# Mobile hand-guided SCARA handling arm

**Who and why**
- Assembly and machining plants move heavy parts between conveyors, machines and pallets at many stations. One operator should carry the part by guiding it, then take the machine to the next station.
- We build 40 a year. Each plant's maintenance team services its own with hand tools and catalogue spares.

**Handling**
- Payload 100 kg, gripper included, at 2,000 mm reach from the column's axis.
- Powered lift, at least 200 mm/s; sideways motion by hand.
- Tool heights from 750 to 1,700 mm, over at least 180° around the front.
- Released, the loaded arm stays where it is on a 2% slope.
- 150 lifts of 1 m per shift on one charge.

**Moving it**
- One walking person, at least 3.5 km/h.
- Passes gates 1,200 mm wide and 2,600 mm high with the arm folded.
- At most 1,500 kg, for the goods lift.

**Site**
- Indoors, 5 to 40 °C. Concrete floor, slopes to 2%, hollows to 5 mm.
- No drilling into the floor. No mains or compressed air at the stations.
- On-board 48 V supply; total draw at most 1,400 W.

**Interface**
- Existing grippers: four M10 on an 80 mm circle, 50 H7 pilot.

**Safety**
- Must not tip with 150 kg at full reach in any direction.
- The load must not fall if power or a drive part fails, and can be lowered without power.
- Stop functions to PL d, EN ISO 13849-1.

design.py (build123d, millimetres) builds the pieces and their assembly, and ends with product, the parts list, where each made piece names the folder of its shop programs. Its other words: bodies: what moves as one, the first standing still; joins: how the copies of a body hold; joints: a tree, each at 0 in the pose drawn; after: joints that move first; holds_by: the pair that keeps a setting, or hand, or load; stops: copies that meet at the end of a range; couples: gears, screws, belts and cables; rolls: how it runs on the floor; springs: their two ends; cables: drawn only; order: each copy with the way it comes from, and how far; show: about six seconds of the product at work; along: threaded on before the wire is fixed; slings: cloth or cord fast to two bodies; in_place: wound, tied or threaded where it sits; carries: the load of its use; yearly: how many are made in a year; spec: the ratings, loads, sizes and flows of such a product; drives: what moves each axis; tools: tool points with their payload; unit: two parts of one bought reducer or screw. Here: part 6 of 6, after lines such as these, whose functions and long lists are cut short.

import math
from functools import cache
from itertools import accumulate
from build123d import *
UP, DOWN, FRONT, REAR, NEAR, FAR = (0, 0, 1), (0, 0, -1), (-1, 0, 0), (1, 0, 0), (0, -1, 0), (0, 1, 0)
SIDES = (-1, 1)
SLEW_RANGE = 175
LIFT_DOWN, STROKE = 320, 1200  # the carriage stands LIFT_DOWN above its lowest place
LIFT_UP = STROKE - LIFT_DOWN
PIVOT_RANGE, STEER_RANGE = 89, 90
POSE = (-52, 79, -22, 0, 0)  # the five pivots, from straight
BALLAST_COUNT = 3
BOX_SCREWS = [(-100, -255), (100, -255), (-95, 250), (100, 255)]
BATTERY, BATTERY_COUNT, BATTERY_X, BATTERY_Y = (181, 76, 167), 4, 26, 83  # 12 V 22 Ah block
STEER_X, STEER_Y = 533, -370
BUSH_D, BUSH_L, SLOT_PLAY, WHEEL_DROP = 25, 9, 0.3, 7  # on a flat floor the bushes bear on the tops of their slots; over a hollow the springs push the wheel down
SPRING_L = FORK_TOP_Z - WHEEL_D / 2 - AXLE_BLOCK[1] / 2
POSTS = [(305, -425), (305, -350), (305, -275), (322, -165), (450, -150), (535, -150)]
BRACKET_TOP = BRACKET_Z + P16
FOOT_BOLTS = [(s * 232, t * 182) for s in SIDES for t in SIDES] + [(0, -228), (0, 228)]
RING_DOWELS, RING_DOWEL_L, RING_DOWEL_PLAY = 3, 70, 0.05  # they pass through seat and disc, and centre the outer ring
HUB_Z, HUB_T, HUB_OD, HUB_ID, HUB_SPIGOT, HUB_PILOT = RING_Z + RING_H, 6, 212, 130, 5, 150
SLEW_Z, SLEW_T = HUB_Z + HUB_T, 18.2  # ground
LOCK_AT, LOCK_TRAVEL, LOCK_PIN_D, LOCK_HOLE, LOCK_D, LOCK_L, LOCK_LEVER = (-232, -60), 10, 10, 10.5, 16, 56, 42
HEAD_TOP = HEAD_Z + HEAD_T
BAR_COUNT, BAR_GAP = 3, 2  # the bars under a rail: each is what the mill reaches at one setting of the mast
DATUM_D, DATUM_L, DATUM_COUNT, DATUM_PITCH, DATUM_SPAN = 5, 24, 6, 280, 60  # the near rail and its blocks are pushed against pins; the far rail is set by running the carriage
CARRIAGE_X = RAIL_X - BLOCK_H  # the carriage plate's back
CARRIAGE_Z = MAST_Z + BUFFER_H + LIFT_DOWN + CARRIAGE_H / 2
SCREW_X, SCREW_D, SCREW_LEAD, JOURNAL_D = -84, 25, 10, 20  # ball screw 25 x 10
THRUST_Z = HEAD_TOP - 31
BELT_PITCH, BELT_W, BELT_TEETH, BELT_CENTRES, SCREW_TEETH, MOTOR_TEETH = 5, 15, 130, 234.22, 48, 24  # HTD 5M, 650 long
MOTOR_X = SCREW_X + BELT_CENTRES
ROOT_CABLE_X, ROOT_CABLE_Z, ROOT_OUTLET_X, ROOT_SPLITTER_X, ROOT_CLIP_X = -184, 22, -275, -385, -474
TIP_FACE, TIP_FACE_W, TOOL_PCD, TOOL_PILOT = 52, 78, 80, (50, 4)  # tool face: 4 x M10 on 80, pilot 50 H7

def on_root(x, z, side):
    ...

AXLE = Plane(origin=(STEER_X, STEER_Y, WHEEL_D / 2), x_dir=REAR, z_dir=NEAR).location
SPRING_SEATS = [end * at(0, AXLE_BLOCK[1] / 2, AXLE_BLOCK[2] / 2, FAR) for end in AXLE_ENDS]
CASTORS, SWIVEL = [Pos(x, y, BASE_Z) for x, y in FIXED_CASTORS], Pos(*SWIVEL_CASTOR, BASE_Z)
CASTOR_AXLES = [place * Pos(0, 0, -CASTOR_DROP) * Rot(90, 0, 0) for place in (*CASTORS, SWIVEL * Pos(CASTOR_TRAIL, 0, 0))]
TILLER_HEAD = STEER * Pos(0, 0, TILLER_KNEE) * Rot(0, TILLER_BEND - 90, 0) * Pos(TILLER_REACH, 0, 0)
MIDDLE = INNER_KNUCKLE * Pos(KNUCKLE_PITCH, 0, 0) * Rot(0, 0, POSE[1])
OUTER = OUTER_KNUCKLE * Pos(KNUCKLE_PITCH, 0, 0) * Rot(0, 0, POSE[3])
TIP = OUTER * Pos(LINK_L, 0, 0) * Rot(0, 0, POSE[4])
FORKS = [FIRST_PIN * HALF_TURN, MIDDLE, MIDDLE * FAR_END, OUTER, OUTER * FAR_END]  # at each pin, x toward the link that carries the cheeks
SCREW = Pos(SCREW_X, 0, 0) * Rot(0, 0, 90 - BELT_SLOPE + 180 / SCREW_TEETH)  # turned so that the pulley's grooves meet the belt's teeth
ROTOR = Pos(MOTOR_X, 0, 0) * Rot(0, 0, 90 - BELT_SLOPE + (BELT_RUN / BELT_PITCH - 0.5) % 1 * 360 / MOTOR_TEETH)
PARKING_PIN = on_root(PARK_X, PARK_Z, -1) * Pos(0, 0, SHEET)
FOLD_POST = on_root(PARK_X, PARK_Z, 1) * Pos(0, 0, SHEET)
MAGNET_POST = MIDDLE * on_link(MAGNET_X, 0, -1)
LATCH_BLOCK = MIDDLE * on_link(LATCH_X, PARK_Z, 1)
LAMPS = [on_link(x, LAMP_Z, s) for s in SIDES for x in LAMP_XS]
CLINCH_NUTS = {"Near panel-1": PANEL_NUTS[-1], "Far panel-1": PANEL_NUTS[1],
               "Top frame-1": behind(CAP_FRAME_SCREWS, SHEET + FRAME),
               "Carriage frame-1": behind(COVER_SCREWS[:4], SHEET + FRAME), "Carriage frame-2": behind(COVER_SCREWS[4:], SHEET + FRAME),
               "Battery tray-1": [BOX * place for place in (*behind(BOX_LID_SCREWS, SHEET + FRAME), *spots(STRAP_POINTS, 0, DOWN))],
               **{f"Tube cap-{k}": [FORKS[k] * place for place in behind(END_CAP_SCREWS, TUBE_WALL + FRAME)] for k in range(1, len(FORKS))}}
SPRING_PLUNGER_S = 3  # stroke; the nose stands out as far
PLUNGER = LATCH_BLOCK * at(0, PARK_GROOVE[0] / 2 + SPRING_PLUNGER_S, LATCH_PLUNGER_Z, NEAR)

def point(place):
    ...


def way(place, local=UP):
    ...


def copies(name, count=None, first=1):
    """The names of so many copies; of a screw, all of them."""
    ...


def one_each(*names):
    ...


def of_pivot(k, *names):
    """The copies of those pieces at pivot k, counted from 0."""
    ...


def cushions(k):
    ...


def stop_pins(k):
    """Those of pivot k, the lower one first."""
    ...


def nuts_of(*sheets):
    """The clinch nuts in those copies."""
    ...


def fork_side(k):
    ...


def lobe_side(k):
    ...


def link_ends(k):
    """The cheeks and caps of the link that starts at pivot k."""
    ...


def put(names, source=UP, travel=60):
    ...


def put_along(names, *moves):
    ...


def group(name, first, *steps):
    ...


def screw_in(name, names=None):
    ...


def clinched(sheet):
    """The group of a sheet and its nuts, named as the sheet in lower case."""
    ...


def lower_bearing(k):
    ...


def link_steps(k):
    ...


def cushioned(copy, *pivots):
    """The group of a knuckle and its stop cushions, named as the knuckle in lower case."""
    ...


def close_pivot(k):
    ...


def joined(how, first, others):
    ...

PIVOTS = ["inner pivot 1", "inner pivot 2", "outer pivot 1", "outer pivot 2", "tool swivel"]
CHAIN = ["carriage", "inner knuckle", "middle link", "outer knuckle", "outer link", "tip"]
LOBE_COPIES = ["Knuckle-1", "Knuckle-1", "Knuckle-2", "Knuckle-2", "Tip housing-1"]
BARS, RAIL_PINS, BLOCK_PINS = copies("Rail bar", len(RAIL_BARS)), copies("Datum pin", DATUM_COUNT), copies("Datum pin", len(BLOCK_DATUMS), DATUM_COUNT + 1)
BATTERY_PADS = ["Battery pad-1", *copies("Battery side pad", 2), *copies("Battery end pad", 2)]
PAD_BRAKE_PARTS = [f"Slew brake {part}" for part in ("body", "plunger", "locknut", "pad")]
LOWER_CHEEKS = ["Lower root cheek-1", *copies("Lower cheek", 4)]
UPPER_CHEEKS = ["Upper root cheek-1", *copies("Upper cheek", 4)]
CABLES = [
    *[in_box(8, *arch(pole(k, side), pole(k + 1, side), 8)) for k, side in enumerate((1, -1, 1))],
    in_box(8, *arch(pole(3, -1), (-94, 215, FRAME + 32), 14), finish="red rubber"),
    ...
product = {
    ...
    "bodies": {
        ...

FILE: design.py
        "tiller": [*one_each("Steering stem", "Steering locknut", "Fork top", "Fork stop pin", "Stem screw", "Near fork plate", "Far fork plate", "Fork grommet", "Tiller tube", "Tiller screw",
                             "Tiller head", "Belly button", "Horn button", "Tiller stop button", "Tiller head screw"),
                   *copies("Wheel spring", 2), *copies("Throttle wing", 2), *copies("Cable gland", 2, 3), *of_pivot(5, "Bearing cone", "Seal ring"), "Cable clip-6", "Clip screw-6"],
        "axle": [*one_each("Hub drive stator", "Axle bolt", "Torque screw"), *[copy for name in ("Axle block", "Spring rod", "Axle bush", "Axle washer") for copy in copies(name, 2)]],
        "drive wheel": ["Hub drive wheel-1"],
        "column": [*one_each("Lower bellows", "Upper bellows", "Slewing ring inner", "Slew hub", "Slew plate", "Inner ring screw", "Stop dog", "Dog pin", "Lock bracket", "Lock bracket screw",
                             "Brake bracket screw", "Supply gland", "Travel lock nut", "Lift brake body", "Lift brake armature", "Lift brake screw",
                             "Travel lock body", "Mast foot", "Mast tube", "Head plate", "Mast screw", "Rail screw", "Screw support", "Support screw",
                             "Floating bearing outer", "Thrust housing", "Thrust housing circlip", "Thrust housing screw", "Motor plate", "Lift motor stator", "Motor screw", "Motor plate screw",
                             "Belt", "Brake plate", "Brake plate screw", "Sensor bracket screw", "Electrical plate", "Electrical plate screw", "Servo drive", "Braking resistor", "Converter",
                             "Safety relay", "Terminal block", "Lift device screw", "Control board", "Board screw", "Bottom frame", "Bottom frame screw", "Top frame", "Top frame screw",
                             "Near panel", "Far panel", "Panel screw", "Rear cover", "Main switch", "Rear cover screw", "Top cap", "Cap screw", "Cap plug", "Bumper block screw", "Slew sensor",
                             "Chain guide", "Chain guide screw"),
                   *[copy for name in ("Dowel", "Rail", "Thrust bearing outer", "Limit sensor", "Final limit sensor", "Brake bracket", "Bumper block", "Bumper", *PAD_BRAKE_PARTS)
                     for copy in copies(name, 2)],
                   *[copy for name in ("Cover lug", "Lift buffer", "Motor plate washer", "Brake spacer", "Brake plate washer", "Thrust housing washer", "Standoff", "Sensor bracket") for copy in copies(name, 4)],
                   *nuts_of("Near panel-1", "Far panel-1", "Top frame-1"), *[copy for k in (5, 6) for copy in of_pivot(k, "Brake screw", "Brake can", "Can screw")],
                   *BARS, *RAIL_PINS, "Stop button body-2", "Stop button head-2", "Stop button nut-2", "Panel nut-3", "Cable clip-4", "Clip screw-4", *copies("Cable gland", 2, 5),
                   *copies("Sensor nut", 5), "Energy chain end-2", *copies("Chain screw", 2, 3)],
        "lock pin": ["Travel lock pin-1"],
        "screw": [*one_each("Ball screw", "Floating bearing inner", "Floating bearing circlip", "Screw locknut", "Screw pulley", "Set screw"), *copies("Thrust bearing inner", 2),
                  *copies("Hub key", 2), "Lift brake rotor-1", "Lift brake circlip-1"],
        "motor rotor": ["Lift motor rotor-1", "Motor key-1", "Motor pulley-1", "Set screw-2"],
        "carriage": [*one_each("Carriage plate", "Block screw", "Ball nut", "Safety nut", "Nut bracket", "Ball nut screw", "Nut bracket screw", "Carriage frame screw", "Carriage cover",
                               "Carriage cover screw", "Root flange", "Root screw", "Root top", "Root bottom", "Upper root cheek", "Lower root cheek", "Root nose", "Nose screw",
                               "Near shroud", "Far shroud", "Shroud screw", "Parking pin", "Grommet", "Cable clip", "Splitter", "Root end", "Fold post", "Load cell", "Load cell screw"),
                     *copies("Rail block", 4), *copies("Dowel", 2, 3), *copies("Carriage frame", 2), *copies("Root side", 2), *copies("Splitter screw", 2), *fork_side(0),
                     *nuts_of(*copies("Carriage frame", 2)), *BLOCK_PINS, *copies("Levelling strip", 2), "Clip screw-1", "Cable clip-5", "Clip screw-5", "Grommet-3", "Bumper-3",
                     "Energy chain end-1", *copies("Chain screw", 2)],
        "inner knuckle": ["Knuckle-1", *lobe_side(0), *lobe_side(1)],
        "middle link": [*one_each("Middle tube", "Latch block", "Latch plunger body", "Latch screw", "Parking sensor", "Parking sensor nut", "Magnet post", "Parking magnet", "Magnet screw"), *link_ends(1),
                        *copies("Cable clip", 2, 2), *copies("Clip screw", 2, 2), "Splitter-2", *copies("Splitter screw", 2, 3)],
        "latch pin": ["Latch plunger pin-1"],
        "outer knuckle": ["Knuckle-2", *lobe_side(2), *lobe_side(3)],
        "outer link": [*one_each("Outer tube", "Striker plate", "Striker screw", "Handle foot", "Sensing grip", "Grip screw", "Handle screw", "Hatch plate", "Stop button body", "Stop button head",
                                 "Stop button nut", "Hatch screw", "Junction box", "Handle socket", "Socket nut", "Handle plug", "Junction box screw", "Harness grommet"), *link_ends(3),
                       *one_each("Junction terminals", "Terminal screw", "Fold sensor"), *copies("Lamp", len(LAMPS)), "Grommet-2", "Parking sensor nut-2"],
        "tip": ["Tip housing-1", *lobe_side(4)],
    },
    "joins": [
        *joined("weld", "Fork top-1", ["Near fork plate-1", "Far fork plate-1"]),
        *joined("weld", "Mast tube-1", ["Mast foot-1", "Head plate-1", *BARS, *copies("Cover lug", 4)]),
        *joined("weld", "Root flange-1", [*copies("Root side", 2), "Root top-1", "Root bottom-1"]),
        *joined("weld", "Root top-1", [*copies("Root side", 2), "Upper root cheek-1"]),
        *joined("weld", "Root bottom-1", [*copies("Root side", 2), "Lower root cheek-1"]),
        *joined("weld", "Root end-1", [*copies("Root side", 2), "Root top-1", "Root bottom-1", "Upper root cheek-1", "Lower root cheek-1"]),
        *joined("weld", "Near shroud-1", ["Far shroud-1"]),
        *joined("weld", "Middle tube-1", [*copies("Upper cheek", 2), *copies("Lower cheek", 2)]),
        *joined("weld", "Outer tube-1", [*copies("Upper cheek", 2, 3), *copies("Lower cheek", 2, 3)]),
        *joined("press", "Drive bracket-1", copies("Steering stop pin", 2)),
        *joined("press", "Fork top-1", ["Fork stop pin-1"]),
        *joined("press", "Steering housing-1", of_pivot(5, "Bearing cup")),
        *[[f"Spring rod-{k}", f"Axle block-{k}", "press"] for k in (1, 2)],
        *joined("press", "Foot plate-1", ["Stop post-1", *copies("Ring dowel", RING_DOWELS)]),
        *[[pin, BARS[k * BAR_COUNT // DATUM_COUNT], "press"] for k, pin in enumerate(RAIL_PINS)],
        *joined("press", "Slew plate-1", [*copies("Dowel", 2), "Dog pin-1"]),
        *joined("snap", "Top cap-1", ["Cap plug-1"]),
        *joined("press", "Battery tray-1", ["Earth stud-1"]),
        *joined("press", "Carriage plate-1", [*copies("Dowel", 2, 3), *BLOCK_PINS]),
        *joined("press", "Electrical plate-1", copies("Standoff", 4)),
        *[join for sheet in CLINCH_NUTS for join in joined("press", sheet, nuts_of(sheet))],
        *[[copy, cheek, "press"] for k, cheek in enumerate(LOWER_CHEEKS) for copy in (f"Bearing cup-{2 * k + 1}", stop_pins(k)[0], *of_pivot(k, "Lip seal"))],
        *[[pin, cheek, "press"] for k, cheek in enumerate(UPPER_CHEEKS) for pin in stop_pins(k)[1:]],
        *[join for k, lobe in enumerate(LOBE_COPIES) for join in joined("glue", lobe, cushions(k))],
        *[[cone, shaft, "press"] for k, shaft in enumerate([*copies("Pivot shaft", 5), "Steering stem-1"]) for cone in of_pivot(k, "Bearing cone")],
        *joined("glue", "Battery strap-1", BATTERY_PADS),
        *joined("glue", "Lower bellows-1", ["Bottom frame-1", "Carriage frame-1"]),
        *joined("glue", "Upper bellows-1", ["Top frame-1", "Carriage frame-2"]),
    ],
    # The arm clears the tiller once the lift is raised. The inner double pivot's fold ends short of the column: at 166 degrees in the latch, and at 165 on the far side's bumper.
    "joints": [
        {"name": "slew", "type": "hinge", "on": "base", "moves": "column", "at": [0, 0, HUB_Z], "axis": UP, "range": [-SLEW_RANGE, SLEW_RANGE], "after": {"lift": 700},
         "holds_by": ["Slew brake pad-1", "Slew disc-1"]},
        {"name": "lift", "type": "slide", "on": "column", "moves": "carriage", "at": [CARRIAGE_X, 0, CARRIAGE_Z], "axis": UP, "range": [-LIFT_DOWN, LIFT_UP]},
        *[{"name": name, "type": "hinge", "on": CHAIN[k], "moves": CHAIN[k + 1], "at": point(FORKS[k]), "axis": UP, "range": [-PIVOT_RANGE - POSE[k], PIVOT_RANGE - POSE[k]],
           "holds_by": of_pivot(k, "Brake rotor", "Brake body"), **({"after": {PIVOTS[1]: -POSE[1]}} if k == 0 else {})} for k, name in enumerate(PIVOTS)],
        {"name": "screw", "type": "hinge", "on": "column", "moves": "screw", "at": [SCREW_X, 0, THRUST_Z], "axis": UP},
        {"name": "motor", "type": "hinge", "on": "column", "moves": "motor rotor", "at": [MOTOR_X, 0, HEAD_TOP], "axis": UP},
        {"name": "travel lock", "type": "slide", "on": "column", "moves": "lock pin", "at": [*LOCK_AT, SLEW_Z], "axis": UP, "range": [-LOCK_TRAVEL, 0],
         "holds_by": ["Travel lock pin-1", "Travel lock body-1"]},  # half a turn of the lever lifts the pin, on a cam
        {"name": "latch", "type": "slide", "on": "middle link", "moves": "latch pin", "at": point(PLUNGER), "axis": way(PLUNGER, DOWN), "range": [0, SPRING_PLUNGER_S],
         "holds_by": ["Latch plunger pin-1", "Latch plunger body-1"]},
        {"name": "steering", "type": "hinge", "on": "base", "moves": "tiller", "at": [STEER_X, STEER_Y, BRACKET_TOP], "axis": UP, "range": [-STEER_RANGE, STEER_RANGE], "holds_by": "hand"},
        {"name": "wheel drop", "type": "slide", "on": "tiller", "moves": "axle", "at": point(AXLE), "axis": UP, "range": [-WHEEL_DROP, 0],
         "holds_by": "load"},  # it runs out only where the floor falls away under it
        {"name": "traction", "type": "hinge", "on": "axle", "moves": "drive wheel", "at": point(AXLE), "axis": FAR},
        {"name": "near wheel", "type": "hinge", "on": "base", "moves": "near wheel", "at": point(CASTOR_AXLES[0]), "axis": FAR},
        {"name": "far wheel", "type": "hinge", "on": "base", "moves": "far wheel", "at": point(CASTOR_AXLES[1]), "axis": FAR},
        {"name": "castor swivel", "type": "hinge", "on": "base", "moves": "castor fork", "at": point(SWIVEL), "axis": UP},
        {"name": "castor wheel", "type": "hinge", "on": "castor fork", "moves": "castor wheel", "at": point(CASTOR_AXLES[2]), "axis": FAR},
    ],
    "stops": [
        *[{"joint": "slew", "at": s * SLEW_RANGE, "between": ["Stop dog-1", "Stop post-1"]} for s in SIDES],
        {"joint": "lift", "at": -LIFT_DOWN, "between": ["Carriage plate-1", "Lift buffer-1"]},
        {"joint": "lift", "at": LIFT_UP, "between": ["Carriage plate-1", "Lift buffer-3"]},
        *[{"joint": name, "at": s * PIVOT_RANGE - POSE[k], "between": [cushions(k)[(s > 0) == k % 2], stop_pins(k)[0]]} for k, name in enumerate(PIVOTS) for s in SIDES],
        *[{"joint": "wheel drop", "at": end, "between": ["Axle bush-2", "Near fork plate-1"]} for end in (-WHEEL_DROP, 0)],
        {"joint": "steering", "at": STEER_RANGE, "between": ["Fork stop pin-1", "Steering stop pin-1"]},
        {"joint": "steering", "at": -STEER_RANGE, "between": ["Fork stop pin-1", "Steering stop pin-2"]},
    ],
    "springs": [{"copy": copy, "from": ["axle", point(seat)], "to": ["tiller", point(seat * Pos(0, 0, SPRING_L))]} for copy, seat in zip(copies("Wheel spring", 2), SPRING_SEATS)],
    "couples": [
        {"follows": "screw", "drive": "lift", "ratio": -360 / SCREW_LEAD, "between": ["Ball screw-1", "Ball nut-1"], "unit": True},
        {"follows": "motor", "drive": "screw", "between": ["Motor pulley-1", "Screw pulley-1"], "belt": "Belt-1", "ratio": SCREW_TEETH / MOTOR_TEETH},
    ],
    # Lift: 2.4 N m x 2 x 2 pi x 0.9 / 10 mm, 3000 rpm / 2 x 10 mm. The drive's current limit is set to 23 A, 2.75 N m: stalled, the tool pulls 170 kg. With the swivel castor
    # trailing inward the machine tips at 205 kg on the tool face, or 189 at 200 mm beyond the tool's axis; no castor lifts under 129. Traction: 2.4 N m (7 peak) x 30 x 0.9, 4 km/h.
    "drives": [
        {"joint": "lift", "by": ["Lift motor stator-1", "Lift motor rotor-1"], "rated": 2700, "peak": 3100, "speed": 250, "brake": True},
        {"joint": "traction", "by": ["Hub drive stator-1", "Hub drive wheel-1"], "rated": 65, "peak": 190, "speed": 417, "brake": True},
    ],
    "tools": [{"on": "Tip housing-1", "at": point(TIP * Pos(0, 0, 0)), "payload_kg": 100}],
    "carries": [{"on": ["Tip housing-1"], "newtons": 981}],
    "rolls": {"along": REAR, "wheels": [["near wheel", "Fixed castor tyre-1"], ["far wheel", "Fixed castor tyre-2"], ["castor wheel", "Swivel castor tyre-1"], ["traction", "Hub drive wheel-1"]],
              "driven_by": "traction"},
    "slings": [[copy, "column", "carriage"] for copy in ("Lower bellows-1", "Upper bellows-1")],
    # Rails: 48 V from four 12 V 22 Ah batteries, through the 40 A fuse and the two-pole main contactor, whose coil the key switch feeds; from there through the traction
    # contactor to the traction controller (12 A, limited to 23), and up the supply cable (2 x 6 mm2) through the main switch to the servo drive (20 A, limited to 23) and the
    # converter; 24 V 10 A from the converter to board J1, and with its 0 V through J2 to the safety relay; 5 V 0.1 A on the board. 230 V from the inlet, whose earth goes
    # to the tray's stud, to the charger, which feeds the main contactor's battery side and bars the traction controller while it is plugged in.
    # Hub motor, its Hall sensors and its brake: traction controller, wheel cable. Throttle, horn and belly button: traction controller, tiller cable.
    # Control cable (12 x 0.5 mm2), from the controller's terminals to the safety relay: the tiller's stop button (4), the traction contactor's coil (2) and mirror contact (2),
    # the controller's enable (2) and its speed input (2).
    # Stop buttons: those on the tiller (tiller cable, control cable), on the arm (harness, J8, J2) and on the rear cover (its own cable) lie in series in both of the relay's
    # channels. Any of them at once cuts all brakes' supply (SAFE) and the controller's enable, and drops the traction contactor, which sets the wheel's brake; the relay
    # restarts only once the mirror contact has closed. The brakes set in 40 ms while the drive stops and holds the load; the relay takes its torque off 0.3 s later.
    # The relay, not the board, also reads the grip's trigger (1 NO and 1 NC, compared; J8, J2), both final limits (a cable each) and the board's heartbeat (J2): SAFE and
    # the drive's torque go in the same way once the trigger is let go, a final limit is met, or the beat stops. The board stops it if a brake's or the speed's output reads back wrong.
    # Lift motor and encoder: servo drive, a cable each. J7 takes demand, direction and enable to the drive, and brings back its ready signal, its current and the lift's height.
    # Lift brake (0.8 A): board J3, fed through J7 by the drive's own brake contact, which closes only while the motor holds torque, so that a trip sets the brake.
    # Without power the lift is wound up or down by the screw's hexagon, under the cap's plug, against the set brake: 17 N m down and 24 up with the rated load.
    # Load cell: J11, through the energy chain. The board takes its reading as each descent starts, loaded or empty, stops when it falls 100 N short, and backs off. It refuses
    # to hoist more than 115 kg, and sets the brake if the motor's current doesn't agree with the cell (a broken belt).
    # Limit sensors: lower J5, upper J6; they stop the lift in the last 45 mm before its buffers. Two slew brakes (1.7 A): J4.
    # Slew sensor: J12. Beyond 105 degrees each way the lift stops 870 above its lowest, clear of tiller and battery box, and below that the slew brakes set at the sector's end.
    # Only when it is parked and pinned astern does the arm go further down, slowly, to 100 above its lowest, where it stands 120 over the battery lid.
    # Five pivot brakes (5 A), grip, lamps, parking and fold sensors: board J8, arm harness (2 x 1 mm2 and 13 x 0.25, for energy chains), uncut through both splitters to the junction terminals.
    # Travel speed: board J10, in series with a contact of the relay. The controller inches, at 0.1 m/s and 0.1 m/s2, unless the relay sees both links folded (parking and fold
    # sensors) and the travel lock's pin home (its switch, on its own cable), and the board has the lift down; it then runs at 4 km/h and up to 0.5 m/s2.
    # The relay gives the controller its enable only while the servo drive's torque is off, so that wheel and lift never draw together.
    "cables": CABLES,
    "order": [
        {"put": ["Chassis plate-1"]},
        *[put(copy) for copy in copies("Ballast plate", BALLAST_COUNT)],
        put("Deck plate-1"),
        *screw_in("Stack screw"),
        *[put([f"Fixed castor {part}-{k}" for part in ("bracket", "wheel", "tyre")], DOWN) for k in (1, 2)],
        put([f"Swivel castor {part}-1" for part in ("plate", "fork", "wheel", "tyre")], DOWN),
        *screw_in("Castor screw", copies("Castor screw", 10)), put_along(copies("Castor screw", 2, 11), (0, 0, -30), (120, 0, 0)),
        put("Base shell-1", UP, 130),

        group("foot", "Foot plate-1", put(["Stop post-1", *copies("Ring dowel", RING_DOWELS)], UP, 40)), put("@foot"), put(copies("Foot washer", len(FOOT_BOLTS))), *screw_in("Foot bolt"),
        put("Ring seat-1"), put("Slew disc-1"), put("Sector cam-1"), *screw_in("Sector cam screw"), put(["Slewing ring outer-1", "Slewing ring inner-1"]), *screw_in("Outer ring screw"),
        put("Slew hub-1"),
        group("sole", "Slew plate-1", put([*copies("Dowel", 2), "Stop dog-1"]), put("Dog pin-1", REAR), put(["Lock bracket-1", *copies("Brake bracket", 2), "Slew sensor-1"], DOWN),
              put("Sensor nut-5", DOWN), *screw_in("Lock bracket screw"), *screw_in("Brake bracket screw")),
        put("@sole"), put(copies("Inner ring screw"), DOWN, 230),

        group("mast", "Mast foot-1", put("Mast tube-1"), put(BARS, FRONT), put(["Cover lug-1", "Cover lug-3"], FAR), put(["Cover lug-2", "Cover lug-4"], NEAR), put("Head plate-1")),
        put("@mast"), put_along(copies("Mast screw", 4), (0, 0, 50), (150, 0, 0)), put_along(copies("Mast screw", 4, 5), (0, 0, 50), (-150, 0, 0)),
        *[group(f"bumper {k}", f"Bumper block-{k}", put(f"Bumper-{k}", source, 30)) for k, source in ((1, NEAR), (2, FAR))], put("@bumper 1"), put("@bumper 2"), *screw_in("Bumper block screw"),
        put(["Supply gland-1", "Cable gland-6"], REAR, 20), put("Cable gland-5", UP, 20),
        put(RAIL_PINS, FRONT, 30), put(copies("Rail", 2), FRONT, 140), *screw_in("Rail screw"),
        put(["Rail block-1", "Rail block-3"], UP, 1420), put(["Rail block-2", "Rail block-4"], UP, 1070),
        put("Screw support-1"),
        group("thrust unit", "Thrust housing-1", *[put([f"Thrust bearing outer-{k}", f"Thrust bearing inner-{k}"]) for k in (1, 2)], put("Thrust housing circlip-1")),
        group("spindle", ["Ball screw-1", "Ball nut-1", "Safety nut-1"], put("Load cell-1", UP, 1350), *screw_in("Ball nut screw"), put("Nut bracket-1", UP, 1350), *screw_in("Load cell screw"),
              put("@thrust unit", UP, 140), put("Screw locknut-1", UP, 100), put(["Floating bearing outer-1", "Floating bearing inner-1"], DOWN), put("Floating bearing circlip-1", DOWN)),
        put_along("@spindle", (0, 0, 40), (-200, 0, 0)), put(copies("Lift buffer", 2)), put(copies("Lift buffer", 2, 3), DOWN),
        put(copies("Sensor bracket", 4), NEAR), *screw_in("Sensor bracket screw"), put([*copies("Limit sensor", 2), *copies("Final limit sensor", 2)], FRONT), put(copies("Sensor nut", 4), FRONT),
        put(["Chain guide-1", "Cable clip-4"], FAR), *screw_in("Chain guide screw"), *screw_in("Clip screw", ["Clip screw-4"]), put("Energy chain end-2", FAR), *screw_in("Chain screw", copies("Chain screw", 2, 3)),
        group("carriage", "Carriage plate-1", put([*copies("Dowel", 2, 3), *BLOCK_PINS], FRONT), put(["Cable clip-5", "Energy chain end-1"], REAR), *screw_in("Clip screw", ["Clip screw-5"]),
              *screw_in("Chain screw", copies("Chain screw", 2))),
        put("@carriage", FRONT, 140), *screw_in("Block screw"), *screw_in("Nut bracket screw"),
        put(copies("Thrust housing washer", 4)), *screw_in("Thrust housing screw"), *screw_in("Support screw"),  # with the carriage wound up to the one, and then down to the other
        put("Hub key-1", way(SCREW, REAR), 20), put("Screw pulley-1", UP, 90), put("Set screw-1", way(SCREW, REAR), 20),
        group("motor", ["Lift motor stator-1", "Lift motor rotor-1"], put("Motor plate-1"), *screw_in("Motor screw"), put("Motor key-1", way(ROTOR, REAR), 20), put("Motor pulley-1"),
              put("Set screw-2", way(ROTOR, REAR), 20)),
        put("@motor", UP, 170), {"put": ["Belt-1"], "in_place": "wound"},  # the belt is laid over both pulleys with the motor slid in
        put(copies("Motor plate washer", 4)), *screw_in("Motor plate screw"),
        put("Hub key-2", way(SCREW, REAR), 20), put(copies("Brake spacer", 4)), put("Brake plate-1"), put(copies("Brake plate washer", 4)), *screw_in("Brake plate screw"),
        put(one_each("Lift brake body", "Lift brake armature", "Lift brake rotor")), *screw_in("Lift brake screw"), put("Lift brake circlip-1", UP, 40),

        group("electrics", "Electrical plate-1", put(copies("Standoff", 4), FRONT), put(one_each("Servo drive", "Braking resistor", "Converter", "Safety relay", "Terminal block"), REAR),
              *screw_in("Lift device screw"), put("Control board-1", REAR), *screw_in("Board screw")),
        put("@electrics", REAR, 160), *screw_in("Electrical plate screw"),

        group("root", "Root flange-1", put("Root side-1", NEAR), put("Root bottom-1", DOWN), put("Root top-1"), put("Root side-2", FAR), put("Root end-1", FRONT), put("Upper root cheek-1"),
              put("Lower root cheek-1", DOWN), put("Root nose-1", FRONT, 140), *screw_in("Nose screw"), put("Grommet-3", way(on_root(ROOT_CABLE_X, ROOT_CABLE_Z, 1)), 20), *lower_bearing(0)),
        put(copies("Levelling strip", 2), FRONT), put("@root", FRONT, 100), *screw_in("Root screw"),
        *[clinched(sheet) for sheet in CLINCH_NUTS],
        group("lower bellows", "Bottom frame-1", put("Lower bellows-1"), put("@carriage frame-1")),
        put_along("@lower bellows", (-300, 0, 0), (0, 0, -50), (0, -600, 0)), *screw_in("Bottom frame screw"),
        group("upper bellows", "Upper bellows-1", put("@carriage frame-2", DOWN), put("@top frame-1")),
        put("@upper bellows", FRONT, 280), *screw_in("Top frame screw"), *screw_in("Carriage frame screw"),
        put_along("Carriage cover-1", (-200, 0, 0), (0, 0, -260)), *screw_in("Carriage cover screw"),
        group("shroud", "Near shroud-1", put("Far shroud-1", FAR)),
        put_along("@shroud", (-2, 0, 0), (0, 0, 200)), *screw_in("Shroud screw"), put("Parking pin-1", way(PARKING_PIN)), put("Fold post-1", way(FOLD_POST)), put("Bumper-3", way(FOLD_POST)),
        put("@near panel-1", NEAR, 120), put("@far panel-1", FAR, 120), *screw_in("Panel screw"),
        group("rear cover", "Rear cover-1", put(["Main switch-1", "Stop button body-2", "Stop button head-2"], REAR), put(["Panel nut-3", "Stop button nut-2"], FRONT)),
        put("@rear cover", REAR), *screw_in("Rear cover screw"),
        put("Top cap-1", UP, 100), *screw_in("Cap screw"), put("Cap plug-1", UP, 20),
        group("travel lock", ["Travel lock body-1", "Travel lock pin-1"], put("Travel lock nut-1", DOWN)), put("@travel lock"),
        *[put(of_pivot(k, *PAD_BRAKE_PARTS)) for k in range(2)], *screw_in("Brake screw", of_pivot(5, "Brake screw") + of_pivot(6, "Brake screw")),
        put(copies("Brake can", 2, 6)), *screw_in("Can screw", of_pivot(5, "Can screw") + of_pivot(6, "Can screw")),

        cushioned("Knuckle-1", 0, 1), cushioned("Knuckle-2", 2, 3), cushioned("Tip housing-1", 4),
        put("@knuckle-1", FRONT, 130), *close_pivot(0),
        group("middle link", "Middle tube-1", *link_steps(1), put("Latch block-1", way(LATCH_BLOCK)), *screw_in("Latch screw"),
              put(["Latch plunger body-1", "Latch plunger pin-1"], way(PLUNGER, DOWN)), put("Parking sensor-1", DOWN), put("Parking sensor nut-1", DOWN),
              put("Magnet post-1", way(MAGNET_POST)), put("Parking magnet-1", way(MAGNET_POST)), *screw_in("Magnet screw")),
        put("@middle link", way(MIDDLE, REAR), 130), *close_pivot(1),
        put("@knuckle-2", way(MIDDLE, REAR), 130), *close_pivot(2),
        group("handle", "Handle foot-1", put("Sensing grip-1"), *screw_in("Grip screw")),
        group("hatch", "Hatch plate-1", put(["Stop button body-1", "Stop button head-1"]), put("Stop button nut-1", DOWN)),
        group("junction", "Junction box-1", put("Handle socket-1", DOWN), put(["Socket nut-1", "Junction terminals-1"]), *screw_in("Terminal screw")),
        group("striker", "Striker plate-1", put("Fold sensor-1", way(OUTER, FAR), 30), put("Parking sensor nut-2", way(OUTER, FAR), 20)),
        group("outer link", "Outer tube-1", put(copies("Lamp", 2), way(OUTER, NEAR)), put(copies("Lamp", 2, 3), way(OUTER, FAR)), *link_steps(3), put("@striker", way(OUTER, NEAR)),
              *screw_in("Striker screw"), put("@handle"), *screw_in("Handle screw"), put("@hatch"), *screw_in("Hatch screw"), put("Harness grommet-1", DOWN, 20), put("@junction", DOWN),
              *screw_in("Junction box screw"), put("Handle plug-1", DOWN)),
        put("@outer link", way(OUTER, REAR), 130), *close_pivot(3),
        put("@tip housing-1", way(OUTER, REAR), 130), *close_pivot(4),
        put([*copies("Grommet", 2), *copies("Cable clip", 3), *copies("Lead clip", 5), *copies("Splitter", 2)], DOWN), *screw_in("Clip screw", copies("Clip screw", 3)),
        *screw_in("Lead clip screw"), *screw_in("Splitter screw"),

        *[group(f"axle block {k}", f"Axle block-{k}", put(f"Spring rod-{k}")) for k in (1, 2)],
        group("wheel", ["Hub drive stator-1", "Hub drive wheel-1"], put("@axle block 1", FAR), put("@axle block 2", NEAR), *screw_in("Torque screw"), put(copies("Wheel spring", 2), UP, 160)),
        group("fork", "Fork top-1", put("Near fork plate-1", NEAR), put("Far fork plate-1", FAR), put(["Fork stop pin-1", "Steering stem-1"]), *screw_in("Stem screw"),
              put("Fork grommet-1", FAR, 20), put("Cable clip-6", DOWN), *screw_in("Clip screw", ["Clip screw-6"]),
              put("@wheel", DOWN, 320), put("Axle bush-1", FAR), put("Axle bush-2", NEAR), put("Axle washer-1", FAR), put("Axle washer-2", NEAR), *screw_in("Axle bolt")),
        group("steering", "Drive bracket-1", put([*copies("Steering stop pin", 2), "Steering housing-1"]), *screw_in("Steering housing screw"),
              put(["Bearing cup-11", "Bearing cone-11"], DOWN), put(["Bearing cup-12", "Bearing cone-12"]), put("Seal ring-11", DOWN), put("Seal ring-12"), put("@fork", DOWN, 170),
              put("Steering locknut-1", UP, 110)),
        put(copies("Bracket post", len(POSTS))), put("@steering", UP, 400), put(copies("Bracket washer", len(POSTS))), *screw_in("Bracket bolt"),
        put("Tiller tube-1", UP, 100), *screw_in("Tiller screw"), put(copies("Cable gland", 2, 3), FAR, 20),
        put(["Tiller head-1", *copies("Throttle wing", 2), "Belly button-1", "Horn button-1", "Tiller stop button-1"], way(TILLER_HEAD, REAR), 80), *screw_in("Tiller head screw"),

        group("battery box", "@battery tray-1", put("Earth stud-1", DOWN, 20), put("Earth tag-1", UP, 20), put("Earth nut-1", UP, 20),
              put(one_each("Tray grommet", "Traction controller", "Charger", "Traction contactor", "Main contactor", "Main fuse"), UP, 260), *screw_in("Traction device screw")),
        put(copies("Tray spacer", len(BOX_SCREWS))), put("@battery box"), *screw_in("Tray screw"),
        put([*copies("Cable gland", 2), "Key switch-1", "Charging socket-1"], NEAR), put([*copies("Gland nut", 2), *copies("Panel nut", 2)], FAR),
        *[put(copy, UP, 260) for copy in copies("Battery", BATTERY_COUNT)], group("strap", "Battery strap-1", put(BATTERY_PADS, DOWN, 180)),
        put("@strap", UP, 260), *screw_in("Strap screw"),
        put("Battery lid-1", UP, 260), *screw_in("Lid screw"),
    ],
    "show": [
        {"move": {"traction": -120, "lift": -250}, "seconds": 1.2},
        {"move": {PIVOTS[0]: -POSE[0], PIVOTS[1]: -POSE[1], PIVOTS[2]: -POSE[2], "lift": 150}, "seconds": 1.2},
        {"move": {"lift": 700, "slew": 30, PIVOTS[2]: 50, PIVOTS[3]: 30}, "seconds": 1.4},
        {"move": {"slew": 80, PIVOTS[0]: 80, PIVOTS[1]: -40, PIVOTS[3]: 60, PIVOTS[4]: -60, "lift": 400}, "seconds": 1.4},
        {"move": {"slew": 0, "lift": 0, **dict.fromkeys(PIVOTS, 0), "steering": 35}, "seconds": 1.6},
    ],
    "spec": {"grams": 1080000, "volts": 48, "watts": 1400, "mates": [["Tip housing-1", f"PCD {TOOL_PCD}"]]},
}
